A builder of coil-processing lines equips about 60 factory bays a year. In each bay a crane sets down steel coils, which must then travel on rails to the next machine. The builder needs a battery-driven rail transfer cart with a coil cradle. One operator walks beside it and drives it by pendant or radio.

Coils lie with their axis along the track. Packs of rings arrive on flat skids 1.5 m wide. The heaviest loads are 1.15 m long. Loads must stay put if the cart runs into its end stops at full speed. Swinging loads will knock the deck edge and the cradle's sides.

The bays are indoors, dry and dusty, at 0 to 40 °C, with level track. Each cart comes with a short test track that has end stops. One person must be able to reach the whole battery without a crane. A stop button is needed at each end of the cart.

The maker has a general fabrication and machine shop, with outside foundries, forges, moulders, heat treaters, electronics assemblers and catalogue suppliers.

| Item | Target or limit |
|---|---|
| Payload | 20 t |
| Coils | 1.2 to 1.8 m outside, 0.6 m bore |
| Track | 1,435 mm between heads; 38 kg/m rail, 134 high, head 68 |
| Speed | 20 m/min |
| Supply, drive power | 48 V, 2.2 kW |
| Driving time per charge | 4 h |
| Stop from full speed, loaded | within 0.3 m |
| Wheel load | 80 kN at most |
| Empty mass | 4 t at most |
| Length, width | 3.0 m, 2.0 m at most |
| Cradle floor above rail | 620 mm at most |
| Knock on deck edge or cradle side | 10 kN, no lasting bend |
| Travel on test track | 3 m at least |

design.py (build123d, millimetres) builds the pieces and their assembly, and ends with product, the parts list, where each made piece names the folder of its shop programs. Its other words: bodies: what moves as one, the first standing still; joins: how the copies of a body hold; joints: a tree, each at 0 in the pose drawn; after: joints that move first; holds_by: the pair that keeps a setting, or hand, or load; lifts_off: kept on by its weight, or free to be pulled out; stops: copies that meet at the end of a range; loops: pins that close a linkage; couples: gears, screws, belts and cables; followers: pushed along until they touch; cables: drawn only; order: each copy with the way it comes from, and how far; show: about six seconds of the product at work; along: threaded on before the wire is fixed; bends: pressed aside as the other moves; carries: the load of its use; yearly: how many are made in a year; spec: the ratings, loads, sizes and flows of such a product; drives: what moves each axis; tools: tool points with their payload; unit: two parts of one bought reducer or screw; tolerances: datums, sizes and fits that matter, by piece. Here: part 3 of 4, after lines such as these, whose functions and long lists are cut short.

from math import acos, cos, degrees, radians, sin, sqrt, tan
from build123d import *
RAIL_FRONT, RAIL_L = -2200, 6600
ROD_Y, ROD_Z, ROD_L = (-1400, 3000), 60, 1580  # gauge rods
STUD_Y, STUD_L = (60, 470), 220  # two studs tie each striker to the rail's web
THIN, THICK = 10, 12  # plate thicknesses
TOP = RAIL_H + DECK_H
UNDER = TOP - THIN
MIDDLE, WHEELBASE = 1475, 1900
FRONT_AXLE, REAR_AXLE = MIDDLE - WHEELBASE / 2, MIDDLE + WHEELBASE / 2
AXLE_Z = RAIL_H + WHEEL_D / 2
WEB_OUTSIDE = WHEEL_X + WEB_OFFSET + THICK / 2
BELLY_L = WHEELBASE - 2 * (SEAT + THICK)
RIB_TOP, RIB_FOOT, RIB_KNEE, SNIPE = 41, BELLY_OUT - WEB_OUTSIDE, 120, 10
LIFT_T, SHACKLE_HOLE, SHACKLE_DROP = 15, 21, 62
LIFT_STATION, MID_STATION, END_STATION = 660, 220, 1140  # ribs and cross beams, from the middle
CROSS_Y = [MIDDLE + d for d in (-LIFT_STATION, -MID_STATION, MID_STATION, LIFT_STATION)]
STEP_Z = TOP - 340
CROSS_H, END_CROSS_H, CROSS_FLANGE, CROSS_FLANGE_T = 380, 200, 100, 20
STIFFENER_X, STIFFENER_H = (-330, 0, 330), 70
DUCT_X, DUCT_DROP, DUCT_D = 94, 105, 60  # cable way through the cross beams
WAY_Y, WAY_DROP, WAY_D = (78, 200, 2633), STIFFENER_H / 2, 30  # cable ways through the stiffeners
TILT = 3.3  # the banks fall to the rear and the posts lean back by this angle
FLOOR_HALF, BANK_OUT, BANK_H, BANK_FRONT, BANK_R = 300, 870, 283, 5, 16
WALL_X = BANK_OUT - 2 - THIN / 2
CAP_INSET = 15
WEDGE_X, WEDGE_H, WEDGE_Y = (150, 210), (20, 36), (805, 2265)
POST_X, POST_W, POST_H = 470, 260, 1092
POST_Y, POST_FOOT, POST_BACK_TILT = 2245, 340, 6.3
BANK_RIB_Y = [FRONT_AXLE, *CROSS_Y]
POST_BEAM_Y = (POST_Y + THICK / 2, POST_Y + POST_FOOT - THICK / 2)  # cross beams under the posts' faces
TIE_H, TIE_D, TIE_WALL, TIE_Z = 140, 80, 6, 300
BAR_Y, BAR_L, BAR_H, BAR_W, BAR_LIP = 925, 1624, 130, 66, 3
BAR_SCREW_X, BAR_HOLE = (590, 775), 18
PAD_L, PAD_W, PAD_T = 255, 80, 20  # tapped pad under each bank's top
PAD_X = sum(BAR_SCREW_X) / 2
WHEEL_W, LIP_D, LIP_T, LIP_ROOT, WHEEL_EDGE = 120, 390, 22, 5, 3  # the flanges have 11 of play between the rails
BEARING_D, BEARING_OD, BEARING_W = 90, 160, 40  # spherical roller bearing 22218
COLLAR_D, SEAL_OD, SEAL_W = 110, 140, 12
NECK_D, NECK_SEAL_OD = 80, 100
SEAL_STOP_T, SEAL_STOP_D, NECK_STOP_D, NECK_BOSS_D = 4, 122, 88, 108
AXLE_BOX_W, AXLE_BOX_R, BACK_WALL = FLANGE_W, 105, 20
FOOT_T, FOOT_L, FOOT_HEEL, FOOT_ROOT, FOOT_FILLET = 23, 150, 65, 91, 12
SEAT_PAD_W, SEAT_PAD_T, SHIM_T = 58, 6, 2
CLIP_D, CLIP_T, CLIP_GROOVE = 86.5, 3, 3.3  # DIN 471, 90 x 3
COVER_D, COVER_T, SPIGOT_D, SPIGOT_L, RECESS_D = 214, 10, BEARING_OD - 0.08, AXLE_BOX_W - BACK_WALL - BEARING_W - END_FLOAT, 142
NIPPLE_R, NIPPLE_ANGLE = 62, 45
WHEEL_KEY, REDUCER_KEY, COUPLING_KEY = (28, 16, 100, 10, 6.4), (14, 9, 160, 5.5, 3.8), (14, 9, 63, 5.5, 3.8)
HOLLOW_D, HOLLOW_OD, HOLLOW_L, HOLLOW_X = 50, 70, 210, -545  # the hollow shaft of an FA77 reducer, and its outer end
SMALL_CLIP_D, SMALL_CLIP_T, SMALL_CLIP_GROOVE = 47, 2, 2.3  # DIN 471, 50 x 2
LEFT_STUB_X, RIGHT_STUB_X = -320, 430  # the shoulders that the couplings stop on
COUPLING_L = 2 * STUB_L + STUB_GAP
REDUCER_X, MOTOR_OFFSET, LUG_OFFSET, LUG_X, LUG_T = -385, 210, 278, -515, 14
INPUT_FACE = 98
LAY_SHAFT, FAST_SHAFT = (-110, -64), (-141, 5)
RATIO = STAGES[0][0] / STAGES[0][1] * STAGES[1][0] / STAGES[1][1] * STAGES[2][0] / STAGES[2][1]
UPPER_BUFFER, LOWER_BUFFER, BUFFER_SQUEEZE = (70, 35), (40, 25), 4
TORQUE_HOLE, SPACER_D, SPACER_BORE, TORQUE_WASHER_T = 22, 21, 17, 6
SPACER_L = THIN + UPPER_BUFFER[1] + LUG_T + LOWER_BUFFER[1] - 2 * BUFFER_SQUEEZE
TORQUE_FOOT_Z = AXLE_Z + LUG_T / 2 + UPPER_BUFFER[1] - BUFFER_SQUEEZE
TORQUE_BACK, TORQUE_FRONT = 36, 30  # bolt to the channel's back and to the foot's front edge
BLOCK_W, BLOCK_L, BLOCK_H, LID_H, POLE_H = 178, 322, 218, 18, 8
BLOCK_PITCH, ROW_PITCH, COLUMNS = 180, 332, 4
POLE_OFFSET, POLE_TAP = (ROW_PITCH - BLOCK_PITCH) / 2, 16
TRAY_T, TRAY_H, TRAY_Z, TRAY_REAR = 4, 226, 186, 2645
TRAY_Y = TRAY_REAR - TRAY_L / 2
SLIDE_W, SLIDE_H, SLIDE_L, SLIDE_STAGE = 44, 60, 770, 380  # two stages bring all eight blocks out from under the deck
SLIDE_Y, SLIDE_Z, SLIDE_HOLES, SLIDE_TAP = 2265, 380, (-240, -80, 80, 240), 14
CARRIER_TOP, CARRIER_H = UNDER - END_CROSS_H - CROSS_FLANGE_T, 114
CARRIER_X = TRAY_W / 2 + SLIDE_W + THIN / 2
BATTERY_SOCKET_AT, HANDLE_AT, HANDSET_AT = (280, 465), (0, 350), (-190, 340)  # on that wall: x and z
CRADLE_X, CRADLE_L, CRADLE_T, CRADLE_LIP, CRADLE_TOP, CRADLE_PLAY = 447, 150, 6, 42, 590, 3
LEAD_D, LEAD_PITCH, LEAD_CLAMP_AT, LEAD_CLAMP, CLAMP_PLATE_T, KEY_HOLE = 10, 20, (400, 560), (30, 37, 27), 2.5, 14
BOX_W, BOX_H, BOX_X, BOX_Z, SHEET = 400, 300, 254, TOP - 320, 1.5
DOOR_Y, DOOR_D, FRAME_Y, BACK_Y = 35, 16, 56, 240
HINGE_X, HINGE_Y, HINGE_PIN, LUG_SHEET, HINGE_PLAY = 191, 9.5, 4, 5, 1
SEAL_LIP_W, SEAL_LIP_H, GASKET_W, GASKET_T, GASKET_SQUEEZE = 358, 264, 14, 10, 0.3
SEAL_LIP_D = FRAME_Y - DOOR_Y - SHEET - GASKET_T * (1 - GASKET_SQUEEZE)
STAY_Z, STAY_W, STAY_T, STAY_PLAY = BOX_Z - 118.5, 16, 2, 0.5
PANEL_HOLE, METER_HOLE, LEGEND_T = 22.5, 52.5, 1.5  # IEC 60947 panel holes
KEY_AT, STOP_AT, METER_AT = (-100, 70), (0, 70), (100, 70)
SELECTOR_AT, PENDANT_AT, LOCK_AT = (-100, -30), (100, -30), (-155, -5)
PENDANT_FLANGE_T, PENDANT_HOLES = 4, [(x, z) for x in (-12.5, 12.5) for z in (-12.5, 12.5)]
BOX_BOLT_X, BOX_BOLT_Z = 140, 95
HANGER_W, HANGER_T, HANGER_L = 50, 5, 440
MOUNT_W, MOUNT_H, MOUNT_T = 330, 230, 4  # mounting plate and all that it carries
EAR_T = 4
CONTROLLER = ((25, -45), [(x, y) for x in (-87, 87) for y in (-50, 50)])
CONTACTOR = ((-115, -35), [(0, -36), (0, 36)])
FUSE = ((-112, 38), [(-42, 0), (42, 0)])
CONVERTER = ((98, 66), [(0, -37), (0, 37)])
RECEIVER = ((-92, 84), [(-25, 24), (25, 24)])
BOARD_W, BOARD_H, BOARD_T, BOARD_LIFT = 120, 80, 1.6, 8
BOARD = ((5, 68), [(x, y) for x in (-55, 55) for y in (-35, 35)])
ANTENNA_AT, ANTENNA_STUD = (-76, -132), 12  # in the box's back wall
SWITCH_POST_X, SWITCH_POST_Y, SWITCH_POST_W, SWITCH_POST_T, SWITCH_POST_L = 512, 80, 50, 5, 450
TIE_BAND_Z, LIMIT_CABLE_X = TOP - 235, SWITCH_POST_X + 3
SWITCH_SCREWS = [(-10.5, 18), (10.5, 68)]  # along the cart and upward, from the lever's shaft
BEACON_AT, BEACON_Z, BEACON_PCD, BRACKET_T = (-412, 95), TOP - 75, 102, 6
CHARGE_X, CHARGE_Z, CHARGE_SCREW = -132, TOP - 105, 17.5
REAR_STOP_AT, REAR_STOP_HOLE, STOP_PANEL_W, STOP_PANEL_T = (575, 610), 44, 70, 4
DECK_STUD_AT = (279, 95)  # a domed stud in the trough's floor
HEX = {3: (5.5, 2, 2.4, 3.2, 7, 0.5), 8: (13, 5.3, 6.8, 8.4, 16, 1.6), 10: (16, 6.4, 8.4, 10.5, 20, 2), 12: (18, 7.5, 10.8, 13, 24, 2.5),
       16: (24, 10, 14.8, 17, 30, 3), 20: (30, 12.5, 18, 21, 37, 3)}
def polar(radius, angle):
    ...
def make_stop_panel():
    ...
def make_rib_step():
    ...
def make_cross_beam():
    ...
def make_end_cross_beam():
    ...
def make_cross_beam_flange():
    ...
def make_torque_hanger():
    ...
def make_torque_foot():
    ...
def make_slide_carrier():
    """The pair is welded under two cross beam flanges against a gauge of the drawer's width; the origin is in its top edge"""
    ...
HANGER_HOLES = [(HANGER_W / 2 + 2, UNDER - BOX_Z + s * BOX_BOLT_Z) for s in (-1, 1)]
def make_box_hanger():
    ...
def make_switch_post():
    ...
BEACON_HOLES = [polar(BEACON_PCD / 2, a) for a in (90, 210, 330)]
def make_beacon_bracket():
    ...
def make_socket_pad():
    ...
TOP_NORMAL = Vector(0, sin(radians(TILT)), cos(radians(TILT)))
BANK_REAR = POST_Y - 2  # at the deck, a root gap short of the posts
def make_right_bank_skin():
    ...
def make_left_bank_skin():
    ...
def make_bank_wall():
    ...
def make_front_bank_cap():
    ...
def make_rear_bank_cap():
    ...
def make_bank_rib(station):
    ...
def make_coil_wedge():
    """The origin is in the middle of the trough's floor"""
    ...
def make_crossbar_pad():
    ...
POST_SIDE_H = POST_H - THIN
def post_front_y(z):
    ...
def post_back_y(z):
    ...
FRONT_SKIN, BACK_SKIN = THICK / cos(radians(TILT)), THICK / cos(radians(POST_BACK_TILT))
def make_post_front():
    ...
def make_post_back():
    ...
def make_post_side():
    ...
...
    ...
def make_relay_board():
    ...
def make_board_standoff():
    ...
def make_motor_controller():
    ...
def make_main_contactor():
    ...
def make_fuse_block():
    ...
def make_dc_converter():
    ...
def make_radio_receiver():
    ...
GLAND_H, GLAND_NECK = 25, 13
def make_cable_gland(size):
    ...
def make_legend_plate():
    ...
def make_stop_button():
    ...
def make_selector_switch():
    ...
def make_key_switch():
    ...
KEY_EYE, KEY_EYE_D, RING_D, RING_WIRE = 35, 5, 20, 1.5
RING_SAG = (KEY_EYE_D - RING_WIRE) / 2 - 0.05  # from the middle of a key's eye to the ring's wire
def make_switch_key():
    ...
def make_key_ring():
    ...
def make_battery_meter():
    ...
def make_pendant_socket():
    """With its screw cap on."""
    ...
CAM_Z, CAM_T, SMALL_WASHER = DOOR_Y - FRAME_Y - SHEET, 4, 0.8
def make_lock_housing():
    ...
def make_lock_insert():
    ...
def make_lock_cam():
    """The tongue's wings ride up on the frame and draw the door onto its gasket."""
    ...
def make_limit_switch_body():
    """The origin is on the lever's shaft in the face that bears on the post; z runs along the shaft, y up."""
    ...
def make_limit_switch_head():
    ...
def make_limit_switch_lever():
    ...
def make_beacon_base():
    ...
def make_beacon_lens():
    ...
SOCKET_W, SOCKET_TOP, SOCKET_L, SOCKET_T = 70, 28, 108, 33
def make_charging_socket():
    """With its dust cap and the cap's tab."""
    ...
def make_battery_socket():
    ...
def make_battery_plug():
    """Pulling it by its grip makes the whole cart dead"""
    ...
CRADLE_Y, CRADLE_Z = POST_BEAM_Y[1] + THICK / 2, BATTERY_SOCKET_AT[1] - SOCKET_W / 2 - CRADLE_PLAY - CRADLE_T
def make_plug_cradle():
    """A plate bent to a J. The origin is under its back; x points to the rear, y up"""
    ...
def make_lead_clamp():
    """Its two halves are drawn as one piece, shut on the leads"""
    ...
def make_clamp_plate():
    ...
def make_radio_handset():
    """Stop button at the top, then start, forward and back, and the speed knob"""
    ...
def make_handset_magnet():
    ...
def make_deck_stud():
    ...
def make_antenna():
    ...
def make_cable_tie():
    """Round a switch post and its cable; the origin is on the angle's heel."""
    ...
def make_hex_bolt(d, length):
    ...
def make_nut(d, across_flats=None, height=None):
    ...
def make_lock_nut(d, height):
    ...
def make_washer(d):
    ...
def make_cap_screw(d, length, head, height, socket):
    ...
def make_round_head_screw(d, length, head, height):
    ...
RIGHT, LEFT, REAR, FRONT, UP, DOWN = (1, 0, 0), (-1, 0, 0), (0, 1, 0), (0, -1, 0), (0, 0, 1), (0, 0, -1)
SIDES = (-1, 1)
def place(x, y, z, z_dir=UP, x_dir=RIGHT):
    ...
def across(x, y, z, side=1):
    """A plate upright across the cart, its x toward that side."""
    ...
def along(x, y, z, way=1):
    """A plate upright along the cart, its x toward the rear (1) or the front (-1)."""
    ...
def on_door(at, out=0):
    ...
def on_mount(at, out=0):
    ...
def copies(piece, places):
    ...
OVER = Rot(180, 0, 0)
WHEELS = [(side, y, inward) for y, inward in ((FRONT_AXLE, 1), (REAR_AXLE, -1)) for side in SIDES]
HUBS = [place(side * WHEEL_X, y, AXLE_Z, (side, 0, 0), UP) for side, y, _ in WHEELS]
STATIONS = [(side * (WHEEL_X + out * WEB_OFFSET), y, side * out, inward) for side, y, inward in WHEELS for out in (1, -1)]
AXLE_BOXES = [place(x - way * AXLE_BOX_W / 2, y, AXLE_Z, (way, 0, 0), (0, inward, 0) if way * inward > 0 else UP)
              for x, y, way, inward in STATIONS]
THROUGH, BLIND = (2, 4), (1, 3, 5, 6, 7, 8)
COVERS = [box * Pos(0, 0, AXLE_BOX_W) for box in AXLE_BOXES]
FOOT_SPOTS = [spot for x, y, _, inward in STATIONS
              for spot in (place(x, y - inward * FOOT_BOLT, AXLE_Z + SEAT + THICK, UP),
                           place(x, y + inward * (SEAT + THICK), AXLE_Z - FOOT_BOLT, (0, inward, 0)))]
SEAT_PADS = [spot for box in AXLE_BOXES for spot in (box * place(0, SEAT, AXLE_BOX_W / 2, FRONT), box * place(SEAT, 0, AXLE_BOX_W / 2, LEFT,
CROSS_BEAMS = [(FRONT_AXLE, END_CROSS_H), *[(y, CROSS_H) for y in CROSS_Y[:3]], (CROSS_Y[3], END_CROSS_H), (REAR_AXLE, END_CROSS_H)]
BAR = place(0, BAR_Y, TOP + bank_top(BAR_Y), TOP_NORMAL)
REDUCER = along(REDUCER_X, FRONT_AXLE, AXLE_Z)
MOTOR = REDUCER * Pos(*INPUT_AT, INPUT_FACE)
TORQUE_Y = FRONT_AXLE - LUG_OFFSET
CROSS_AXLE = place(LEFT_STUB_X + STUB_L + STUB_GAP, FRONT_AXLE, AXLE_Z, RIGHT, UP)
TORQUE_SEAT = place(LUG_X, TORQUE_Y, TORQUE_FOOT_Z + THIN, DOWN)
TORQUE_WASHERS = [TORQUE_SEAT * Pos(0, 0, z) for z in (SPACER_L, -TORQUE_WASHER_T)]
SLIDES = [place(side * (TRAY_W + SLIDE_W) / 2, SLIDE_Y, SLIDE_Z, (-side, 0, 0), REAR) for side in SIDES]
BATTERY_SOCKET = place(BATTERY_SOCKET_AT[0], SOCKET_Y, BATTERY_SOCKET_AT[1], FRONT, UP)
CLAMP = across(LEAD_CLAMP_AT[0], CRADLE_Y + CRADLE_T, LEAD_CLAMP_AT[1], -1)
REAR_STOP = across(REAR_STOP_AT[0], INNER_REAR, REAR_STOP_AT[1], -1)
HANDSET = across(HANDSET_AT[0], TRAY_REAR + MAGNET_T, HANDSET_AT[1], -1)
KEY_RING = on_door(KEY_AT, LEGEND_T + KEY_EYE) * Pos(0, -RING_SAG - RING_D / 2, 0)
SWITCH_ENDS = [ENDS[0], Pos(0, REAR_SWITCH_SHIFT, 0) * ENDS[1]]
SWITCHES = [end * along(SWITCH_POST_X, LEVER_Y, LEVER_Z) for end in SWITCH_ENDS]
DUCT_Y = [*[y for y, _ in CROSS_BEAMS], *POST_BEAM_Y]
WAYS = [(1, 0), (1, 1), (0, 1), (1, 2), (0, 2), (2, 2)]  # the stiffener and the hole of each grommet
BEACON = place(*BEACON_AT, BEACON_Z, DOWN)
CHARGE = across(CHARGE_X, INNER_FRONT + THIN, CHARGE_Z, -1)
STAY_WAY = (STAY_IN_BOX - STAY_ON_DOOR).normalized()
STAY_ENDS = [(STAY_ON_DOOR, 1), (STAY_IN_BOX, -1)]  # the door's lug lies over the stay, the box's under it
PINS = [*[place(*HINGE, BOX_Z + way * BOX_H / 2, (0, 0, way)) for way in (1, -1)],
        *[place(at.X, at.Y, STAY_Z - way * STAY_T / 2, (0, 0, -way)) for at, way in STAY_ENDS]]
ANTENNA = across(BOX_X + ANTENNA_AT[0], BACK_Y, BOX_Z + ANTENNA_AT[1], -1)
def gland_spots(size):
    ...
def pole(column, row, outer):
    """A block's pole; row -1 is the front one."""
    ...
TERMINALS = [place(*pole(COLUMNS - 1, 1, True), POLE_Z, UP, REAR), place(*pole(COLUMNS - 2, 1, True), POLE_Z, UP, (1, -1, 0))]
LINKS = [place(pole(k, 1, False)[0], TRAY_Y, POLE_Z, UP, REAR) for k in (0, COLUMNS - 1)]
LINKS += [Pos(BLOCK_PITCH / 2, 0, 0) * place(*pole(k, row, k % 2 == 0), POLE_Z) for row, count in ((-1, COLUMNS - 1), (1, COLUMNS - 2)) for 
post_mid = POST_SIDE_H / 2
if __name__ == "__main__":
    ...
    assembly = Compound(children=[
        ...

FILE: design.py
        *copies(make_rib_step(), [place(side * (WEB_OUTSIDE + RIB_FOOT / 2), MIDDLE + way * (BELLY_L / 2 + LIFT_STATION + LIFT_T / 2) / 2, STEP_Z) for side in SIDES for way in SIDES]),  # Rib step
        *copies(make_cross_beam(), [across(0, y, UNDER) for y in CROSS_Y[:3]]),  # Cross beam
        *copies(make_end_cross_beam(), [across(0, y, UNDER) for y in (FRONT_AXLE, CROSS_Y[3], REAR_AXLE, *POST_BEAM_Y)]),  # End cross beam
        *copies(make_cross_beam_flange(), [place(0, y, UNDER - depth - CROSS_FLANGE_T / 2) for y, depth in CROSS_BEAMS]),  # Cross beam flange
        *copies(make_slide_carrier(), [along(side * CARRIER_X, SLIDE_Y, CARRIER_TOP) for side in SIDES]),  # Slide carrier
        place(LUG_X, TORQUE_Y + TORQUE_BACK, TORQUE_FOOT_Z + THIN, UP, LEFT) * make_torque_hanger(),  # Torque hanger-1
        place(LUG_X, TORQUE_Y, TORQUE_FOOT_Z + THIN / 2) * make_torque_foot(),  # Torque foot-1
        *copies(make_box_hanger(), [place(BOX_X + side * BOX_BOLT_X + HANGER_HOLES[0][0], BACK_Y, UNDER, DOWN, LEFT) for side in SIDES]),  # Box hanger
        *copies(make_switch_post(), [end * place(SWITCH_POST_X, SWITCH_POST_Y, UNDER - SWITCH_POST_L, UP, REAR) for end in SWITCH_ENDS]),  # Switch post
        *copies(make_cable_tie(), [end * place(SWITCH_POST_X, SWITCH_POST_Y, TIE_BAND_Z, UP, REAR) for end in SWITCH_ENDS]),  # Cable tie
        place(*BEACON_AT, BEACON_Z + BRACKET_T / 2) * make_beacon_bracket(),  # Beacon bracket-1
        CHARGE * Pos(0, 0, -THIN / 2) * make_socket_pad(),  # Socket pad-1
        place(0, 0, TOP) * make_left_bank_skin(),  # Left bank skin-1
        place(0, 0, TOP) * make_right_bank_skin(),  # Right bank skin-1
        *copies(make_coil_wedge(), [place(0, sum(WEDGE_Y) / 2, TOP, UP, (side, 0, 0)) for side in SIDES]),  # Coil wedge
        *copies(make_bank_wall(), [along(side * WALL_X, 0, TOP) for side in SIDES]),  # Bank wall
        *copies(make_front_bank_cap(), [across(0, BANK_FRONT + CAP_INSET, TOP, side) for side in SIDES]),  # Front bank cap
        *copies(make_rear_bank_cap(), [across(0, BANK_REAR - CAP_INSET, TOP, side) for side in SIDES]),  # Rear bank cap
        *copies(make_bank_rib(0), [across(0, BANK_RIB_Y[0], TOP, side) for side in SIDES]),  # Bank rib A
        *copies(make_bank_rib(1), [across(0, BANK_RIB_Y[1], TOP, side) for side in SIDES]),  # Bank rib B
        *copies(make_bank_rib(2), [across(0, BANK_RIB_Y[2], TOP, side) for side in SIDES]),  # Bank rib C
        *copies(make_bank_rib(3), [across(0, BANK_RIB_Y[3], TOP, side) for side in SIDES]),  # Bank rib D
        *copies(make_bank_rib(4), [across(0, BANK_RIB_Y[4], TOP, side) for side in SIDES]),  # Bank rib E
        *copies(make_crossbar_pad(), [BAR * Pos(side * PAD_X, 0, -THIN - PAD_T / 2) for side in SIDES]),  # Crossbar pad
        *copies(make_post_front(), [Pos(side * POST_X, post_front_y(post_mid) + FRONT_SKIN / 2, TOP + post_mid) * Rot(90 - TILT, 0, 0) for side in SIDES]),  # Post front
        *copies(make_post_back(), [Pos(side * POST_X, post_back_y(post_mid) - BACK_SKIN / 2, TOP + post_mid) * Rot(90 + POST_BACK_TILT, 0, 0) for side in SIDES]),  # Post back
        *copies(make_post_side(), [along(side * (POST_X + out * (POST_W - THICK) / 2), POST_Y, TOP) for side in SIDES for out in SIDES]),  # Post side
        *copies(make_post_cap(), [place(side * POST_X, (post_front_y(POST_SIDE_H) + post_back_y(POST_SIDE_H)) / 2, TOP + POST_H - THIN / 2) for side in SIDES]),  # Post cap
        place(0, post_front_y(TIE_Z) + TIE_D / 2 + 5, TOP + TIE_Z, RIGHT, TOP_NORMAL) * make_post_tie(),  # Post tie-1
        *copies(make_crossbar_flange(), [BAR * Pos(0, 0, z) for z in (THIN / 2, BAR_H - THIN / 2)]),  # Crossbar flange
        *copies(make_crossbar_web(), [BAR * across(0, way * (BAR_W / 2 - BAR_LIP - THIN / 2), BAR_H / 2) for way in SIDES]),  # Crossbar web
        *copies(make_crossbar_cap(), [BAR * along(side * (BAR_L / 2 - 2 * BAR_LIP - THIN / 2), 0, BAR_H / 2) for side in SIDES]),  # Crossbar cap
        *copies(make_crossbar_tube(), [BAR * Pos(side * x, 0, THIN) for side in SIDES for x in BAR_SCREW_X]),  # Crossbar tube
        *copies(make_cap_screw(16, 160, 24, 16, 14), [BAR * Pos(side * x, 0, BAR_H) for side in SIDES for x in BAR_SCREW_X]),  # Crossbar screw
        *copies(make_wheel(), HUBS),  # Wheel
        HUBS[0] * make_left_drive_axle(),  # Left drive axle-1
        HUBS[1] * make_right_drive_axle(),  # Right drive axle-1
        *copies(make_rear_axle(), HUBS[2:]),  # Rear axle
        CROSS_AXLE * make_cross_shaft(),  # Cross shaft-1
        *copies(make_key(WHEEL_KEY), [hub * key_seat(*REAR_SHAFT[2][0]).location for hub in HUBS]),  # Wheel key
        HUBS[0] * key_seat(*LEFT_SHAFT[2][1]).location * make_key(REDUCER_KEY),  # Reducer key-1
        *copies(make_key(COUPLING_KEY), [spot * key_seat(*way).location for spot, way in zip((HUBS[0], CROSS_AXLE, CROSS_AXLE, HUBS[1]), (LEFT_SHAFT[2][2], *CROSS_SHAFT[2], RIGHT_SHAFT[2][1]))]),  # Coupling key
        *copies(make_gear_coupling(), [place(x, FRONT_AXLE, AXLE_Z, RIGHT, UP) for x in (LEFT_STUB_X, RIGHT_STUB_X - COUPLING_L)]),  # Gear coupling
        *copies(make_spacer_sleeve(), [hub * Pos(0, 0, WHEEL_W / 2) for hub in HUBS]),  # Spacer sleeve
        *copies(make_axle_box(), AXLE_BOXES),  # Axle box
        *copies(make_lip_seal(COLLAR_D, SEAL_OD, SEAL_W), [box * Pos(0, 0, SEAL_STOP_T + SEAL_W) * OVER for box in AXLE_BOXES]),  # Box seal
        *copies(make_bearing_inner_ring(), [box * Pos(0, 0, BACK_WALL) for box in AXLE_BOXES]),  # Bearing inner ring
        *copies(make_bearing_outer_ring(), [box * Pos(0, 0, BACK_WALL) for box in AXLE_BOXES]),  # Bearing outer ring
        *copies(make_circlip(CLIP_D, 8.2, CLIP_T), [box * Pos(0, 0, BACK_WALL + BEARING_W + 0.1) for box in AXLE_BOXES]),  # Bearing circlip
        *copies(make_blind_cover(), [COVERS[k - 1] for k in BLIND]),  # Blind cover
        *copies(make_through_cover(), [COVERS[k - 1] for k in THROUGH]),  # Through cover
        *copies(make_lip_seal(NECK_D, NECK_SEAL_OD, COVER_T), [COVERS[k - 1] for k in THROUGH]),  # Cover seal
        *copies(make_hex_bolt(10, 30), [spot * Pos(*p, COVER_T) for spot in COVERS for p in COVER_HOLES]),  # Cover bolt, thread lock
        *copies(make_grease_nipple(), [spot * Pos(*polar(NIPPLE_R, NIPPLE_ANGLE), COVER_T) for spot in COVERS]),  # Grease nipple
        *copies(make_hex_bolt(20, 70), [spot * Pos(0, 0, -THICK - SEAT_PAD_T - SHIM_T - FOOT_T) * OVER for spot in FOOT_SPOTS]),  # Foot bolt, thread lock
        *copies(make_nut(20), FOOT_SPOTS),  # Weld nut
        REDUCER * make_reducer_case(),  # Reducer case-1
        REDUCER * make_reducer_hollow_shaft(),  # Reducer hollow shaft-1
        REDUCER * Pos(*LAY_SHAFT) * make_reducer_lay_shaft(),  # Reducer lay shaft-1
        REDUCER * Pos(*FAST_SHAFT) * make_reducer_fast_shaft(),  # Reducer fast shaft-1
        REDUCER * Pos(*INPUT_AT) * make_reducer_input_shaft(),  # Reducer input shaft-1
        REDUCER * Pos(0, 0, HOLLOW_Z + HOLLOW_L + 0.1) * make_circlip(SMALL_CLIP_D, 5.1, SMALL_CLIP_T),  # Reducer circlip-1
        MOTOR * make_motor_flange(),  # Motor flange-1

        MOTOR * make_motor_stator(),  # Motor stator-1
        MOTOR * make_motor_rotor(),  # Motor rotor-1
        MOTOR * make_motor_brake(),  # Motor brake-1
        MOTOR * make_motor_encoder(),  # Motor encoder-1
        *copies(make_hex_bolt(12, 30), [MOTOR * Pos(*p, 14) for p in MOTOR_HOLES]),  # Motor bolt, thread lock
        TORQUE_SEAT * Pos(0, 0, THIN) * make_buffer(*UPPER_BUFFER),  # Upper buffer-1
        TORQUE_SEAT * Pos(0, 0, SPACER_L - LOWER_BUFFER[1]) * make_buffer(*LOWER_BUFFER),  # Lower buffer-1
        TORQUE_SEAT * make_torque_spacer(),  # Torque spacer-1
        TORQUE_WASHERS[1] * OVER * make_hex_bolt(16, 120),  # Torque bolt-1
        *copies(make_torque_washer(), TORQUE_WASHERS),  # Torque washer
        TORQUE_SEAT * Pos(0, 0, SPACER_L + TORQUE_WASHER_T) * make_lock_nut(16, 19.6),  # Torque nut-1
        place(0, TRAY_Y, TRAY_Z) * make_battery_tray(),  # Battery tray-1
        *copies(make_tray_wall(), [across(0, TRAY_Y + k * ROW_PITCH, TRAY_Z) for k in (-1, 0)]),  # Tray wall
        across(0, TRAY_Y + ROW_PITCH, TRAY_Z) * make_tray_rear_wall(),  # Tray rear wall-1
        across(HANDLE_AT[0], TRAY_REAR, HANDLE_AT[1], -1) * make_tray_handle(),  # Tray handle-1
        BATTERY_SOCKET * Pos(0, 0, -THIN / 2) * make_socket_pad(),  # Tray pad-1
        *copies(make_slide_runner(), [slide * Rot(0, 180, 0) for slide in SLIDES]),  # Slide fixed runner
        *copies(make_slide_middle(), SLIDES),  # Slide middle
        *copies(make_slide_locking_runner(), SLIDES),  # Slide moving runner
        *copies(make_round_head_screw(8, 16, 14, 4.4), [slide * Pos(x, 0, SLIDE_W / 2 + TRAY_T) for slide in SLIDES for x in SLIDE_HOLES]),  # Tray screw, thread lock
        *copies(make_hex_bolt(8, 20), [slide * Pos(x, 0, -SLIDE_W / 2 - THIN) * OVER for slide in SLIDES for x in SLIDE_HOLES]),  # Slide bolt, thread lock
        *copies(make_battery_block(), [place(pole(k, row, True)[0], TRAY_Y + row * ROW_PITCH / 2, TRAY_Z + TRAY_T, UP, (SIDES[k % 2], 0, 0)) for row in SIDES for k in range(COLUMNS)]),  # Battery block
        *copies(make_block_link(), LINKS),  # Block link
        TERMINALS[0] * make_fused_terminal(),  # Fused battery terminal-1
        TERMINALS[1] * make_battery_terminal(),  # Battery terminal-1
        BATTERY_SOCKET * make_battery_socket(),  # Battery socket-1
        BATTERY_SOCKET * make_battery_plug(),  # Battery plug-1
        along(CRADLE_X, CRADLE_Y, CRADLE_Z) * make_plug_cradle(),  # Plug cradle-1
        CLAMP * make_lead_clamp(),  # Lead clamp-1
        CLAMP * Pos(0, 0, LEAD_CLAMP[2]) * make_clamp_plate(),  # Clamp plate-1
        CLAMP * Pos(0, 0, LEAD_CLAMP[2] + CLAMP_PLATE_T) * make_cap_screw(6, 35, 10, 6, 5),  # Clamp screw, nylon patch-1
        HANDSET * make_radio_handset(),  # Radio handset-1
        HANDSET * make_handset_magnet(),  # Handset magnet-1
        *copies(make_grommet(DUCT_D, THICK, 6), [across(DUCT_X, y, UNDER - DUCT_DROP) for y in DUCT_Y]),  # Grommet
        *copies(make_grommet(WAY_D, THIN, 4), [along(STIFFENER_X[strip], WAY_Y[k], UNDER - WAY_DROP) for strip, k in WAYS]),  # Small grommet
        across(BOX_X, BACK_Y, BOX_Z) * make_box_shell(),  # Box shell-1
        place(BOX_X, BACK_Y, BOX_Z - (BOX_H - SHEET) / 2, DOWN) * make_box_floor(),  # Box floor-1
        place(BOX_X, BACK_Y, BOX_Z + (BOX_H - SHEET) / 2, DOWN) * make_box_roof(),  # Box roof-1
        across(BOX_X, FRAME_Y + SHEET / 2, BOX_Z) * make_box_frame(),  # Box frame-1
        *copies(make_hinge_lug(), [place(*HINGE, BOX_Z + way * (BOX_H / 2 - SHEET - play - LUG_SHEET / 2)) for way, play in ((1, SMALL_WASHER + 0.1), (-1, HINGE_PLAY))]),  # Hinge lug
        *copies(make_seal_lip(), [place(BOX_X, FRAME_Y - SEAL_LIP_D / 2, BOX_Z - way * SEAL_LIP_H / 2, (0, 0, way)) for way in SIDES]),  # Seal lip
        *copies(make_stay_lug(), [place(at.X, at.Y, STAY_Z + way * (STAY_T / 2 + STAY_PLAY + LUG_SHEET / 2)) for at, way in STAY_ENDS]),  # Stay lug
        place(*STAY_ON_DOOR, UP, STAY_WAY) * make_door_stay(),  # Door stay-1
        place(BOX_X, DOOR_Y, BOX_Z, REAR) * make_box_door(),  # Box door-1
        place(BOX_X, DOOR_Y + SHEET, BOX_Z, REAR) * make_door_gasket(),  # Door gasket-1
        *copies(make_clevis_pin(), PINS),  # Clevis pin
        PINS[0] * Pos(0, 0, -SHEET - 0.1) * OVER * ring(4.3, 9, SMALL_WASHER),  # Thrust washer-1
        *copies(make_e_clip(), [pin * Pos(0, 0, -PIN_GRIP - 0.62) for pin in PINS]),  # Pin clip
        *copies(make_washer(8), [across(BOX_X + x, BACK_Y + HANGER_T, BOX_Z + z, -1) for x, z in BOX_BOLTS]),  # Box washer
        *copies(make_hex_bolt(8, 30), [across(BOX_X + x, BACK_Y + HANGER_T + HEX[8][5], BOX_Z + z, -1) for x, z in BOX_BOLTS]),  # Box bolt
        *copies(make_nut(8), [on_mount(p, -MOUNT_T - HEX[8][2]) for p in BOX_BOLTS]),  # Box nut
        *copies(make_lock_nut(8, 9.2), [on_mount(p) for p in BOX_BOLTS]),  # Plate nut
        ANTENNA * make_antenna(),  # Antenna-1
        ANTENNA * Pos(0, 0, -SHEET) * OVER * make_nut(8),  # Antenna nut-1
        on_mount((0, 0), -MOUNT_T / 2) * make_mounting_plate(),  # Mounting plate-1
        on_mount(CONTROLLER[0]) * make_motor_controller(),  # Motor controller-1
        on_mount(CONTACTOR[0]) * make_main_contactor(),  # Main contactor-1
        on_mount(FUSE[0]) * make_fuse_block(),  # Fuse block-1
        on_mount(CONVERTER[0]) * make_dc_converter(),  # DC converter-1
        on_mount(RECEIVER[0]) * make_radio_receiver(),  # Radio receiver-1
        *copies(make_cap_screw(4, 8, 7, 4, 3), [on_mount(p, EAR_T) for p in UNIT_SCREWS]),  # Unit screw, nylon patch
        *copies(make_board_standoff(), [on_mount(p) for p in spots(BOARD)]),  # Board standoff
        on_mount(BOARD[0], BOARD_LIFT) * make_relay_board(),  # Relay board-1
        *copies(make_cap_screw(3, 6, 5.5, 3, 2.5), [on_mount(p, BOARD_LIFT + BOARD_T) for p in spots(BOARD)]),  # Board screw, nylon patch
        *copies(make_cable_gland(20), gland_spots(20)),  # Cable gland
        *copies(make_nut(20, 26, 6), [spot * Pos(0, 0, -SHEET) * OVER for spot in gland_spots(20)]),  # Gland nut
        *copies(make_cable_gland(16), gland_spots(16)),  # Small cable gland
        *copies(make_nut(16, 22, 5), [spot * Pos(0, 0, -SHEET) * OVER for spot in gland_spots(16)]),  # Small gland nut
        *copies(make_legend_plate(), [on_door(p) for p in (KEY_AT, STOP_AT, SELECTOR_AT)]),  # Legend plate
        on_door(KEY_AT, LEGEND_T) * make_key_switch(),  # Key switch-1
        on_door(KEY_AT, LEGEND_T) * make_switch_key(),  # Switch key-1
        KEY_RING * make_key_ring(),  # Key ring-1
        KEY_RING * place(0, -RING_D / 2 - RING_SAG - KEY_EYE, 0, REAR) * make_switch_key(),  # Spare key-1
        on_door(STOP_AT, LEGEND_T) * make_stop_button(),  # Emergency stop button-1
        on_door(SELECTOR_AT, LEGEND_T) * make_selector_switch(),  # Selector switch-1
        on_door(METER_AT) * make_battery_meter(),  # Battery meter-1
        on_door(METER_AT, -SHEET) * OVER * ring(52, 62, 10),  # Meter nut-1
        on_door(PENDANT_AT) * make_pendant_socket(),  # Pendant socket-1
        *copies(make_round_head_screw(3, 12, 5.6, 2.4), [on_door(PENDANT_AT, PENDANT_FLANGE_T) * Pos(*p) for p in PENDANT_HOLES]),  # Pendant screw
        *copies(make_lock_nut(3, 4), [on_door(PENDANT_AT, -SHEET) * Pos(*p) * OVER for p in PENDANT_HOLES]),  # Pendant nut
        on_door(LOCK_AT) * make_lock_housing(),  # Lock housing-1
        on_door(LOCK_AT) * make_lock_insert(),  # Lock insert-1
        on_door(LOCK_AT, CAM_Z - CAM_T) * make_lock_cam(),  # Lock cam-1
        on_door(LOCK_AT, CAM_Z - CAM_T) * OVER * ring(4.3, 9, SMALL_WASHER),  # Cam washer-1
        on_door(LOCK_AT, CAM_Z - CAM_T - SMALL_WASHER) * OVER * make_cap_screw(4, 10, 7, 4, 3),  # Cam screw, nylon patch-1
        *copies(make_nut(22, 27, 5), [on_door(p, -SHEET) * OVER * Rot(0, 0, 30) for p in (KEY_AT, STOP_AT, SELECTOR_AT, LOCK_AT)]),  # Panel nut
        REAR_STOP * Pos(0, 0, -STOP_PANEL_T / 2) * make_stop_panel(),  # Stop panel-1
        REAR_STOP * make_stop_button(),  # Rear emergency stop button-1
        REAR_STOP * Pos(0, 0, -STOP_PANEL_T) * OVER * make_nut(22, 27, 5),  # Panel nut-5
        *copies(make_limit_switch_body(), SWITCHES),  # Limit switch body
        *copies(make_limit_switch_head(), SWITCHES),  # Limit switch head
        *copies(make_limit_switch_lever(), SWITCHES),  # Limit switch lever
        *copies(make_cap_screw(4, 30, 7, 4, 3), [spot * Pos(*p, 24) for spot in SWITCHES for p in SWITCH_SCREWS]),  # Switch screw, nylon patch
        BEACON * make_beacon_base(),  # Beacon base-1
        BEACON * make_beacon_lens(),  # Beacon lens-1
        *copies(make_cap_screw(4, 10, 7, 4, 3), [BEACON * Pos(x, -y, EAR_T) for x, y in BEACON_HOLES]),  # Beacon screw, nylon patch
        CHARGE * make_charging_socket(),  # Charging socket-1
        *copies(make_cap_screw(6, 40, 10, 6, 5), [spot * Pos(side * CHARGE_SCREW, 0, SOCKET_T) for spot in (CHARGE, BATTERY_SOCKET) for side in SIDES]),  # Socket screw, nylon patch
        place(*DECK_STUD_AT, TOP) * make_deck_stud(),  # Deck stud-1
        place(*DECK_STUD_AT, UNDER, DOWN) * make_nut(12),  # Deck stud nut, thread lock-1
    ])

# ================================================================ product
YELLOW, BLACK, GREY, BLUE, PRIMER = "#e89c0e paint", "#17181a paint", "#cfd2d0 paint", "#1565b0 paint", "#6f7168 paint"
S355, S235, DC01, ALLOY = "structural steel S355", "mild steel S235", "steel DC01", "alloy steel 42CrMo4"
REDUCER_UNIT = f"parallel-shaft helical gearbox FA77, ratio {RATIO:.0f}, 1500 N m, hollow shaft {HOLLOW_D}, IEC 100 adapter"
MOTOR_UNIT = "brushless DC motor 48 V 2.2 kW 1500 rpm 14 N m, B5 flange, with 16 N m spring brake 24 V 30 W and encoder"
BEARING_UNIT = "spherical roller bearing 22218 E, 90 x 160 x 40"
LIMIT_UNIT = "limit switch ME-8108 with sprung roller lever, 5 A"
BEACON_UNIT = "LED warning beacon with sounder 24 V 5 W"
KEY_UNIT = "one-piece key switch 22 mm, 5 A, two positions, with two keys on a ring"
LOCK_UNIT = "quarter-turn cabinet lock with detent"
STOP_UNIT = "bolt-on wheel stop for 38 kg/m rail, with bonded cellular polyurethane buffer 200 long, 150 stroke"
SLIDE_UNIT = f"telescopic slide {SLIDE_H} x {SLIDE_W} x {SLIDE_L}, full extension, 250 kg each, that locks shut and open"
HANDSET_UNIT = "radio remote handset with its own cells, latching stop button, start, forward, back, speed knob and holding magnet"
CONNECTOR_UNIT = "keyed two-pole battery connector 48 V 160 A with sprung contacts, socket and plug with grip"


def made(material, finish, *names, **more):
    return {name: {"folder": name.lower().replace(" ", "_"), "material": material, "finish": finish, **more} for name in names}


def bought(name, finish, material, grams=None, *threads, **more):
    return {"bought": name, "finish": finish, "material": material, **({"grams": grams} if grams else {}),
            **({"threads": list(threads)} if threads else {}), **more}


def thread(male, d, pitch, z0, z1, at=(0, 0)):
    return {"male": male, "d": d, "pitch": pitch, "from": [*at, z0], "to": [*at, z1]}


def n(piece, *numbers):
    """Copies of a piece by their numbers."""
    return [f"{piece}-{k}" for k in numbers]


def every(piece, count):
    return n(piece, *range(1, count + 1))


def joined(how, firsts, seconds):
    """Each of the first copies to its second; a single second takes them all."""
    return [[a, b, how] for a, b in zip(firsts, seconds if len(seconds) > 1 else seconds * len(firsts))]


def put(names, way, travel, **more):
    return {"put": names, "from": list(way), "travel": travel, **more}


def group(name, steps, way, travel):
    return [{"group": name, "steps": steps}, put(["@" + name], way, travel)]


def twice(numbers, times=2):
    return [k for k in numbers for _ in range(times)]


BANK_RIBS = [f"Bank rib {letter}" for letter in "ABCDE"]
HEAD_THREAD = thread(True, 22, 1.5, 0, -15)
POLE_THREAD = thread(True, 8, 1.25, 0, -12)
RUNNER_THREADS = [thread(False, 8, 1.25, SLIDE_W / 2, SLIDE_W / 2 - SLIDE_TAP, (x, 0)) for x in SLIDE_HOLES]
pieces = {
    **made(S355, YELLOW, "Deck", "End plate", "Rear end plate", "Beam web", "Front wheel flange", "Rear wheel flange", "Seat pad", "Bottom flange", "Gusset",
           "Diaphragm", "End diaphragm", "Side rib", "Lifting rib", "Rib step", "Cross beam", "End cross beam",
           "Cross beam flange", "Deck stiffener", "Socket pad", "Slide carrier",
           "Bank wall", "Front bank cap", "Rear bank cap", *BANK_RIBS, "Crossbar pad", "Post front", "Post back",
           "Post side", "Post cap", "Post tie", "Crossbar flange", "Crossbar web", "Crossbar cap", "Coil wedge"),
    **made(S235, YELLOW, "Left bank skin", "Right bank skin", "Box hanger", "Beacon bracket", "Crossbar tube", "Limit striker", "Plug cradle", "Stop panel"),
    **made(S355, PRIMER, "Torque foot"),
    **made(S235, PRIMER, "Torque hanger", "Switch post"),
    **made(S235, BLACK, "Battery tray", "Tray wall", "Tray rear wall"),
    **made(S355, BLACK, "Tray pad", folder="socket_pad"),
    **made(S355, "blackened steel", "Torque spacer"),
    **made(ALLOY, BLACK, "Wheel"),
    **made(ALLOY, "blackened steel", "Left drive axle", "Right drive axle", "Rear axle"),
    **made("steel C45", BLACK, "Cross shaft"),
    **made("steel C45", "blackened steel", "Spacer sleeve"),
    **made("cast steel", BLACK, "Axle box"),
    **made(S355, "#26282b paint", "Blind cover", "Through cover"),
    **made(DC01, GREY, "Box shell", "Box floor", "Box roof", "Box frame", "Box door", "Seal lip"),
    **made(S235, GREY, "Hinge lug", "Stay lug"),
    **made(S235, "zinc steel", "Mounting plate", "Door stay", "Seat shim"),
    **made("FR4", "green", "Relay board"),
    "Rail": bought("rail 38 kg/m, GB 2585, drilled for gauge rods, studs and stops", "#5b4a3c paint", "steel", 38.7 * RAIL_L),
    "Gauge rod": {"bought": f"ROD M20x{ROD_L}"},
    "Gauge rod nut": {"bought": "ISO4032 M20"},
    "Striker stud": {"bought": f"ROD M20x{STUD_L}"},
    "Striker nut": {"bought": "ISO4032 M20"},
    "Wheel stop": bought(STOP_UNIT, "#a3261c paint", "steel"),
    "Stop buffer": bought(STOP_UNIT, "black rubber", "TPU", 830),
    "Stop bolt": {"bought": "ISO4017 M20x120"},
    "Stop nut": {"bought": "ISO4032 M20"},
    "Crossbar screw": {"bought": "ISO4762 M16x160", "finish": "blackened steel"},
    "Wheel key": bought("parallel key DIN 6885 A 28 x 16 x 100", "steel", "steel"),
    "Reducer key": bought("parallel key DIN 6885 A 14 x 9 x 160", "steel", "steel"),
    "Coupling key": bought("parallel key DIN 6885 A 14 x 9 x 63", "steel", "steel"),
    "Gear coupling": bought("crowned gear coupling 1600 N m, bores 45", BLACK, "steel", 7500),
    "Box seal": bought("radial shaft seal 110 x 140 x 12", "black rubber", "rubber NBR", 130),
    "Cover seal": bought("radial shaft seal 80 x 100 x 10", "black rubber", "rubber NBR", 45),
    "Bearing inner ring": bought(BEARING_UNIT, "steel", "bearing steel 100Cr6", 2100),
    "Bearing outer ring": bought(BEARING_UNIT, "steel", "bearing steel 100Cr6", 1300),
    "Bearing circlip": bought("circlip DIN 471 90 x 3", "blackened steel", "spring steel", flexible=True),
    "Reducer circlip": bought("circlip DIN 471 50 x 2", "blackened steel", "spring steel", flexible=True),
    "Cover bolt, thread lock": {"bought": "ISO4017 M10x30", "finish": "blackened steel"},
    "Grease nipple": bought("grease nipple DIN 71412 A M8 x 1", "zinc steel", "steel", 5, thread(True, 8, 1, 0, -6)),
    "Foot bolt, thread lock": {"bought": "ISO4017 M20x70", "finish": "blackened steel"},
    "Weld nut": bought("hexagon weld nut M20, unplated", YELLOW, "mild steel", 65, thread(False, 20, 2.5, 0, HEX[20][2])),
    "Reducer case": bought(REDUCER_UNIT, BLUE, "cast iron", 40000,
                           *[thread(False, 12, 1.75, INPUT_FACE, INPUT_FACE - 18, (x - MOTOR_OFFSET, y)) for x, y in MOTOR_HOLES]),
    "Reducer hollow shaft": bought(REDUCER_UNIT, "steel", "steel", 16000),
    "Reducer lay shaft": bought(REDUCER_UNIT, "steel", "steel", 3600),
    "Reducer fast shaft": bought(REDUCER_UNIT, "steel", "steel", 2200),
    "Reducer input shaft": bought(REDUCER_UNIT, "steel", "steel", 800),
    "Motor flange": bought(MOTOR_UNIT, BLACK, "aluminium", 2800),
    "Motor stator": bought(MOTOR_UNIT, "aluminium", "aluminium", 11000),
    "Motor rotor": bought(MOTOR_UNIT, "steel", "steel", 5200),
    "Motor brake": bought(MOTOR_UNIT, BLACK, "aluminium", 5500),
    "Motor encoder": bought(MOTOR_UNIT, "aluminium", "aluminium", 400),
    "Motor bolt, thread lock": {"bought": "ISO4017 M12x30", "finish": "blackened steel"},
    "Upper buffer": bought("torque arm buffer 70 x 22 x 35, 70 Shore A", "black rubber", "rubber NR"),
    "Lower buffer": bought("polyurethane torque arm buffer 40 x 22 x 25, 85 Shore A", "black rubber", "TPU"),
    "Torque bolt": {"bought": "ISO4017 M16x120", "finish": "blackened steel"},
    "Torque washer": bought("heavy washer DIN 7349 17 x 40 x 6", "blackened steel", "steel"),
    "Torque nut": {"bought": "ISO7040 M16", "finish": "blackened steel"},  # tightened to 70 N m and no more: it seats on the thin spacer
    "Tray handle": bought("weld-on pull handle 160 x 45 of 12 bar", BLACK, "mild steel"),
    "Slide fixed runner": bought(SLIDE_UNIT, "zinc steel", "steel", None, *RUNNER_THREADS),
    "Slide middle": bought(SLIDE_UNIT, "zinc steel", "steel"),
    "Slide moving runner": bought(SLIDE_UNIT, "zinc steel", "steel", None, *RUNNER_THREADS),
    "Tray screw, thread lock": {"bought": "ISO7380 M8x16"},
    "Slide bolt, thread lock": {"bought": "ISO4017 M8x20"},
    "Battery block": bought("sealed lead-acid traction battery 6 V 210 Ah, 322 x 178 x 226", "#8d9094 plastic", "PP", 31000,
                            *[thread(False, 8, 1.25, BLOCK_H + POLE_H, BLOCK_H + POLE_H - POLE_TAP, (0, s * POLE_OFFSET)) for s in SIDES]),
    "Block link": bought("insulated battery link 35 mm2 with M8 pole screws", "#c0281e plastic", "copper", 130,
                         *[thread(True, 8, 1.25, 0, -12, (s * BLOCK_PITCH / 2, 0)) for s in SIDES]),
    "Battery terminal": bought("insulated cable lug 25 mm2 with M8 pole screw", "#1c4fa0 plastic", "copper", 70, POLE_THREAD),
    "Fused battery terminal": bought("insulated cable lug 25 mm2 with 160 A pole fuse and M8 pole screw", "#c0281e plastic", "copper", 110, POLE_THREAD),
    "Battery socket": bought(CONNECTOR_UNIT, "#1c4fa0 plastic", "PC", 220),
    "Battery plug": bought(CONNECTOR_UNIT, "#1c4fa0 plastic", "PC", 260),
    "Lead clamp": bought("twin clamp body DIN 3015-3, size 1, bores 10", "#2c7a45 plastic", "PP", 18),
    "Clamp plate": bought("cover plate DIN 3015-3, size 1", "zinc steel", "steel"),
    "Clamp screw, nylon patch": {"bought": "ISO4762 M6x35"},
    "Radio handset": bought(HANDSET_UNIT, "#d9a400 plastic", "ABS", 240),
    "Handset magnet": bought(HANDSET_UNIT, "zinc steel", "neodymium magnet", 24),
    "Grommet": bought("grommet for a 60 hole in 12 plate", "black rubber", "rubber EPDM"),
    "Small grommet": bought("grommet for a 30 hole in 10 plate", "black rubber", "rubber EPDM"),
    "Cable tie": bought("cable tie 4.8 x 200", "white plastic", "PA6", 1, flexible=True),
    "Door gasket": bought("self-adhesive EPDM sponge gasket 14 x 10", "black rubber", "foam", 20),
    "Clevis pin": bought("grooved clevis pin 4 x 10", "zinc steel", "steel"),
    "Thrust washer": {"bought": "ISO7089 M4"},
    "Pin clip": {"bought": "DIN6799 3.2", "flexible": True},
    "Box bolt": {"bought": "ISO4017 M8x30"},
    "Box washer": {"bought": "ISO7089 M8"},
    "Box nut": {"bought": "ISO4032 M8"},
    "Plate nut": {"bought": "ISO7040 M8"},
    "Motor controller": bought("brushless traction controller 48 V 150 A with key input, precharge, ramped regenerative braking, neutral start, "
                               "and monitored contactor and brake drivers", "aluminium", "aluminium", 1900),
    "Main contactor": bought("DC contactor 48 V 150 A, coil 24 V", "black plastic", "PA6-GF30", 480),
    "Fuse block": bought("fuse block 80 V with fuses of 100 A, 40 A and 5 A on one input", "black plastic", "PA6-GF30", 180),
    "DC converter": bought("DC converter 48 V to 24 V 100 W, current-limited, common minus, with enable input", "aluminium", "aluminium", 260),
    "Radio receiver": bought("radio remote receiver 24 V, a stop relay and two direction relays that drop without signal, 0-10 V speed output",
                             "#d9a400 plastic", "ABS", 110),
    "Unit screw, nylon patch": {"bought": "ISO4762 M4x8"},
    "Board standoff": bought("hexagon standoff M3 x 8, male and female", "brass", "brass", 2, thread(True, 3, 0.5, 0, -5), thread(False, 3, 0.5, BOARD_LIFT, 2)),
    "Board screw, nylon patch": {"bought": "ISO4762 M3x6"},
    "Cable gland": bought("cable gland M20 x 1.5", "black plastic", "PA6", 12, thread(True, 20, 1.5, 0, -GLAND_NECK)),
    "Gland nut": bought("gland lock nut M20 x 1.5", "black plastic", "PA6", 3, thread(False, 20, 1.5, 0, 6)),
    "Small cable gland": bought("cable gland M16 x 1.5", "black plastic", "PA6", 8, thread(True, 16, 1.5, 0, -GLAND_NECK)),
    "Small gland nut": bought("gland lock nut M16 x 1.5", "black plastic", "PA6", 2, thread(False, 16, 1.5, 0, 5)),
    "Legend plate": bought("legend holder for 22 mm heads", "black plastic", "ABS", 2),
    "Key switch": bought(KEY_UNIT, "black plastic", "PA6", 40, HEAD_THREAD),
    "Switch key": bought(KEY_UNIT, "chrome", "brass", 8),
    "Spare key": bought(KEY_UNIT, "chrome", "brass", 8),
    "Key ring": bought(KEY_UNIT, "chrome", "spring steel", 1),
    "Emergency stop button": bought("one-piece emergency stop button 22 mm, mushroom 40, latching, 1 NC 5 A", "#c8202a plastic", "PA6", 45, HEAD_THREAD),
    "Rear emergency stop button": bought("one-piece emergency stop button 22 mm, mushroom 40, latching, 1 NC 5 A, sealed behind, with M12 socket",
                                         "#c8202a plastic", "PA6", 50, HEAD_THREAD),
    "Selector switch": bought("one-piece selector switch 22 mm, two changeover contacts 5 A", "black plastic", "PA6", 30, HEAD_THREAD),
    "Battery meter": bought("round battery charge meter 48 V, 52 mm", "black plastic", "ABS", 70, thread(True, 52, 1.5, 0, -20)),
    "Meter nut": bought("ring nut M52 x 1.5", "black plastic", "ABS", 8, thread(False, 52, 1.5, 0, 10)),
    "Pendant socket": bought("keyed 7-pin flanged panel socket 22 mm with a cap that bridges two pins", "#2a2c2f plastic", "PA6", 35),
    "Pendant screw": {"bought": "ISO7045 M3x12"},
    "Pendant nut": {"bought": "ISO10511 M3"},
    "Lock housing": bought(LOCK_UNIT, "#b9b4a6 paint", "zinc", 45, thread(True, 22, 1.5, 0, -20)),
    "Lock insert": bought(LOCK_UNIT, "chrome", "zinc", 15, thread(False, 4, 0.7, CAM_Z - CAM_T + 0.3, CAM_Z + 9)),
    "Lock cam": bought("lock cam 28 with lead-in wings, 7 square", "zinc steel", "steel"),
    "Cam washer": {"bought": "ISO7089 M4"},
    "Cam screw, nylon patch": {"bought": "ISO4762 M4x10"},
    "Panel nut": bought("panel nut M22 x 1.5", "zinc steel", "steel", 10, thread(False, 22, 1.5, 0, 5)),
    "Limit switch body": bought(LIMIT_UNIT, "#1f7fd0 plastic", "PBT-GF30", 70),
    "Limit switch head": bought(LIMIT_UNIT, "black plastic", "zinc", 45),
    "Limit switch lever": bought(LIMIT_UNIT, "stainless steel", "steel", 35),
    "Switch screw, nylon patch": {"bought": "ISO4762 M4x30"},
    "Beacon base": bought(BEACON_UNIT, "black plastic", "ABS", 260),
    "Beacon lens": bought(BEACON_UNIT, "#b3141c plastic", "PC", 110),
    "Beacon screw, nylon patch": {"bought": "ISO4762 M4x10"},
    "Charging socket": bought("keyed two-pole battery connector 48 V 160 A with pilot contacts and a cap that bridges them", "#d9302c plastic", "PC", 260),
    "Socket screw, nylon patch": {"bought": "ISO4762 M6x40"},
    "Antenna": bought("stub antenna 433 MHz with M8 bulkhead stud", "black plastic", "ABS", 15, thread(True, 8, 1.25, 0, -ANTENNA_STUD)),
    "Antenna nut": {"bought": "ISO4032 M8"},
    "Deck stud": bought("domed-head stud M12 x 25", "stainless steel", "stainless steel 304", 80, thread(True, 12, 1.75, 0, -25)),
    "Deck stud nut, thread lock": {"bought": "ISO4032 M12"},
}

# ---------------------------------------------------------------- bodies
DECK, TRAY, SHELL, DOOR = ["Deck-1"], ["Battery tray-1"], ["Box shell-1"], ["Box door-1"]
WEBS, INNER_WEBS, OUTER_WEBS = every("Beam web", 4), n("Beam web", 2, 4), n("Beam web", 1, 3)
WHEEL_FLANGES = every("Front wheel flange", 4) + every("Rear wheel flange", 4)
BEAMS = ["End cross beam-1", *every("Cross beam", 3), *n("End cross beam", 2, 3, 4, 5)]
END_PLATES = ["End plate-1", "Rear end plate-1"]
SKINS = ["Left bank skin-1", "Right bank skin-1"]
RIBS = [[f"{rib}-{k}" for rib in BANK_RIBS] for k in (1, 2)]
AXLES = ["Left drive axle-1", "Right drive axle-1", *every("Rear axle", 2)]
COVER_NAMES = [f"Through cover-{THROUGH.index(k) + 1}" if k in THROUGH else f"Blind cover-{BLIND.index(k) + 1}" for k in range(1, 9)]
REDUCER_PARTS = [f"Reducer {part}-1" for part in ("case", "hollow shaft", "lay shaft", "fast shaft", "input shaft")]
MOTOR_PARTS = [f"Motor {part}-1" for part in ("flange", "stator", "rotor", "brake", "encoder")]
UNITS = ["Motor controller-1", "Main contactor-1", "Fuse block-1", "DC converter-1", "Radio receiver-1"]
KEYS = ["Key switch-1", "Switch key-1", "Key ring-1", "Spare key-1"]
DOOR_FITTINGS = [*KEYS, "Emergency stop button-1", "Selector switch-1", "Battery meter-1", "Meter nut-1", "Pendant socket-1",
                 *every("Pendant screw", 4), *every("Pendant nut", 4), "Lock housing-1", *every("Legend plate", 3), *every("Panel nut", 4)]
HANDSET_PARTS = ["Radio handset-1", "Handset magnet-1"]
TRAY_WALLS = [*every("Tray wall", 2), "Tray rear wall-1"]
BLOCKS = every("Battery block", 2 * COLUMNS)
POLE_PARTS = [*every("Block link", len(LINKS)), "Fused battery terminal-1", "Battery terminal-1"]


def turning(w):
    """What turns with wheel w."""
    return [f"Wheel-{w}", AXLES[w - 1], f"Wheel key-{w}", f"Spacer sleeve-{w}",
            *n("Bearing inner ring", 2 * w - 1, 2 * w), *n("Bearing circlip", 2 * w - 1, 2 * w)]


# ---------------------------------------------------------------- order of assembly
def weld_frame():
    """MAG fillets, each while the torch still reaches it: the frame upside down on the deck plate, then upright for the cradle."""
    steps = [{"put": DECK}, put(every("Deck stiffener", 3), DOWN, 80), put(INNER_WEBS, DOWN, 80), put(BEAMS, DOWN, 480),
             put(every("Cross beam flange", 6), DOWN, 260), put(every("Diaphragm", 8) + every("End diaphragm", 4), DOWN, 480),
             put(OUTER_WEBS, DOWN, 480), put(every("Front wheel flange", 4), DOWN, 260), put(every("Rear wheel flange", 4), DOWN, 260)]
    steps += [put(every("Bottom flange", 2), DOWN, 120), put(every("Gusset", 8), DOWN, 120), put(every("Slide carrier", 2), DOWN, 60),
              put(["Plug cradle-1"], REAR, 40)]
    for k, way in enumerate((LEFT, RIGHT)):
        steps += [put(every("Side rib", 12)[6 * k:6 * k + 6] + n("Lifting rib", 2 * k + 1, 2 * k + 2), way, 60),
                  put(n("Rib step", 2 * k + 1, 2 * k + 2), way, 60)]
    steps += [put(["Torque hanger-1", *every("Box hanger", 2), *every("Switch post", 2)], DOWN, 100), put(["Torque foot-1"], DOWN, 60)]
    steps += group("front plate", [{"put": ["End plate-1"]}, put(["Beacon bracket-1", "Socket pad-1"], REAR, 40)], FRONT, 200)
    steps += group("rear plate", [{"put": ["Rear end plate-1"]}, put(["Stop panel-1"], FRONT, 40)], REAR, 60)
    steps += [put(RIBS[0] + RIBS[1] + every("Coil wedge", 2), UP, 60),
              put(every("Front bank cap", 2) + every("Rear bank cap", 2), UP, 60)]
    for k, (name, way) in enumerate((("left", LEFT), ("right", RIGHT))):
        steps += group(name + " skin", [{"put": [SKINS[k]]}, put([f"Crossbar pad-{k + 1}"], DOWN, 40)], UP, 320)
        steps += [put([f"Bank wall-{k + 1}"], way, 60)]
    steps += [put(every("Post side", 4), UP, 60), put(every("Post front", 2), TOP_NORMAL, 1150), put(every("Post back", 2), REAR, 60),
              put(every("Post cap", 2), UP, 40), put(["Post tie-1"], FRONT, 140)]
    # the frame is straightened now; the jig then sets the seat pads, and each nut is welded on, centred by the jig's bolt
    steps += [put(n("Seat pad", *range(1, 17, 2)), DOWN, 30), put(n("Seat pad", 2, 4, 6, 8), FRONT, 30), put(n("Seat pad", 10, 12, 14, 16), REAR, 30)]
    for way in SIDES:
        steps += [put([f"Weld nut-{k + 1}" for k in range(len(FOOT_SPOTS)) if STATIONS[k // 2][2] == way], (way, 0, 0), 60)]
    return steps


def build_wheel(w):
    """Wheel w on its axle, with both axle boxes."""
    out = (WHEELS[w - 1][0], 0, 0)
    steps = [{"put": [AXLES[w - 1]]}, put([f"Wheel key-{w}"], UP, 30), put([f"Wheel-{w}"], out, 220), put([f"Spacer sleeve-{w}"], out, 90)]
    for k in (2 * w - 1, 2 * w):
        way, far = (STATIONS[k - 1][2], 0, 0), 460 if k in THROUGH else 90
        steps += group(f"axle box {k}", [{"put": [f"Axle box-{k}"]}, put([f"Box seal-{k}"], way, 80)], way, far)
        steps += [put([f"Bearing inner ring-{k}", f"Bearing outer ring-{k}"], way, far), put([f"Bearing circlip-{k}"], way, far)]
        if k in THROUGH:
            seal = f"Cover seal-{THROUGH.index(k) + 1}"
            steps += group(f"cover {k}", [{"put": [COVER_NAMES[k - 1]]}, put([seal], (-way[0], 0, 0), 30)], way, far)
        else:
            steps += [put([COVER_NAMES[k - 1]], way, 30)]
        steps += [put([*n("Cover bolt, thread lock", 3 * k - 2, 3 * k - 1, 3 * k), f"Grease nipple-{k}"], way, 40)]
    return steps


def build_front_wheelset():
    steps = build_wheel(1) + [put(["Reducer key-1"], UP, 30), put(REDUCER_PARTS, RIGHT, 320), put(["Reducer circlip-1"], RIGHT, 100),
                              put(MOTOR_PARTS, RIGHT, 80), put(every("Motor bolt, thread lock", 4), RIGHT, 45),
                              put(["Coupling key-1"], UP, 30), put(["Gear coupling-1"], RIGHT, 90)]
    steps += group("cross shaft", [{"put": ["Cross shaft-1"]}, put(n("Coupling key", 2, 3), UP, 30)], RIGHT, 90)
    return steps + group("right front wheel", build_wheel(2) + [put(["Coupling key-4"], UP, 30), put(["Gear coupling-2"], LEFT, 90)], RIGHT, 90)


def shims(first, last, upright):
    return n("Seat shim", *[k for k in range(first, last + 1) if (abs(SEAT_PADS[k - 1].z_axis.direction.Z) < 0.5) == upright])

def bolt_boxes(first, inward):
    """The upright shims and the eight foot bolts of one end's four axle boxes."""
    return [put(shims(first, first + 7, True), DOWN, 240), put(n("Foot bolt, thread lock", *range(first, first + 8, 2)), DOWN, 80),
            put(n("Foot bolt, thread lock", *range(first + 1, first + 8, 2)), (0, -inward, 0), 80)]


def build_battery():
    steps = [{"put": TRAY}, put(TRAY_WALLS, UP, 260), put(["Tray handle-1"], REAR, 30), put(["Tray pad-1"], FRONT, 30)]
    for k, side in enumerate(SIDES, 1):
        steps += [put([f"Slide {part}-{k}" for part in ("fixed runner", "middle", "moving runner")], (side, 0, 0), 30),
                  put(n("Tray screw, thread lock", *range(4 * k - 3, 4 * k + 1)), (-side, 0, 0), 30)]
    steps += [put(["Battery socket-1"], FRONT, 30), put(n("Socket screw, nylon patch", 3, 4), FRONT, 50)]
    # the block under the socket is lowered in its neighbour's place and pushed across
    return steps + [{"put": BLOCKS[-1:], "path": [[-BLOCK_PITCH, 0, 0], [0, 0, 340]]}, put(BLOCKS[:-1], UP, 340), put(POLE_PARTS, UP, 30)]


def build_box():
    large, small = len(gland_spots(20)), len(gland_spots(16))
    frame = [{"put": ["Box frame-1"]}, put(["Seal lip-1"], FRONT, 30), put(["Seal lip-2"], FRONT, 30), put(every("Hinge lug", 2), FRONT, 30),
             put(["Stay lug-2"], REAR, 30)]
    return [{"put": SHELL}, put(["Box floor-1"], DOWN, 30), put(["Box roof-1"], UP, 30),
            put(["Antenna-1"], REAR, 30), put(["Antenna nut-1"], FRONT, 200), *group("box frame", frame, FRONT, 60),
            put(every("Cable gland", large) + every("Small cable gland", small), UP, 30),
            {"put": every("Gland nut", large) + every("Small gland nut", small), "path": [[0, 0, -60], [0, -180, 0]]}]


def build_mounting_plate():
    return [{"put": ["Mounting plate-1"]}, put(UNITS + every("Board standoff", 4), FRONT, 30), put(every("Unit screw, nylon patch", len(UNIT_SCREWS)), FRONT, 80),
            put(["Relay board-1"], FRONT, 60), put(every("Board screw, nylon patch", 4), FRONT, 30)]


def build_door():
    return [{"put": DOOR}, put(["Stay lug-1"], REAR, 30), put(every("Legend plate", 3), FRONT, 20), put(KEYS, FRONT, 60),
            put(["Emergency stop button-1", "Selector switch-1", "Battery meter-1", "Pendant socket-1"], FRONT, 60),
            put(["Lock housing-1", "Lock insert-1"], FRONT, 40),
            put(every("Pendant screw", 4), FRONT, 30), put(every("Pendant nut", 4), REAR, 40),
            put(["Meter nut-1", *every("Panel nut", 4)], REAR, 60), put(["Door gasket-1"], REAR, 50),
            put(["Lock cam-1"], REAR, 20), put(["Cam washer-1"], REAR, 20), put(["Cam screw, nylon patch-1"], REAR, 20),
            put(["Door stay-1"], REAR, 60), put(["Clevis pin-3"], DOWN, 12), put(["Pin clip-3"], LEFT, 8)]


def rail_with_stops(k):
    """Rail k with its two stops slid on and bolted."""
    outward, bolts = (SIDES[k - 1], 0, 0), range(4 * k - 3, 4 * k + 1)
    steps = [{"put": [f"Rail-{k}"]}, put([f"Wheel stop-{k}", f"Stop buffer-{k}"], FRONT, 580), put([f"Wheel stop-{k + 2}", f"Stop buffer-{k + 2}"], REAR, 420),
             put(n("Stop bolt", *bolts), (-outward[0], 0, 0), 130), put(n("Stop nut", *bolts), outward, 40)]
    return group(f"rail {k}", steps, outward, 80)


def fit_striker(k, side):
    """Striker k with its two studs, into the web of the rail on that side."""
    outward, inward, studs = (side, 0, 0), (-side, 0, 0), (2 * k - 1, 2 * k)
    nuts = [n("Striker nut", *[4 * stud - 3 + j for stud in studs]) for j in range(4)]
    steps = [{"put": [f"Limit striker-{k}"]}, put(n("Striker stud", *studs), outward, 60), put(nuts[0], inward, 40),
             put(nuts[1], outward, STUD_L), put(nuts[2], outward, 80)]
    return [*group(f"striker {k}", steps, inward, 80), put(nuts[3], outward, 60)]
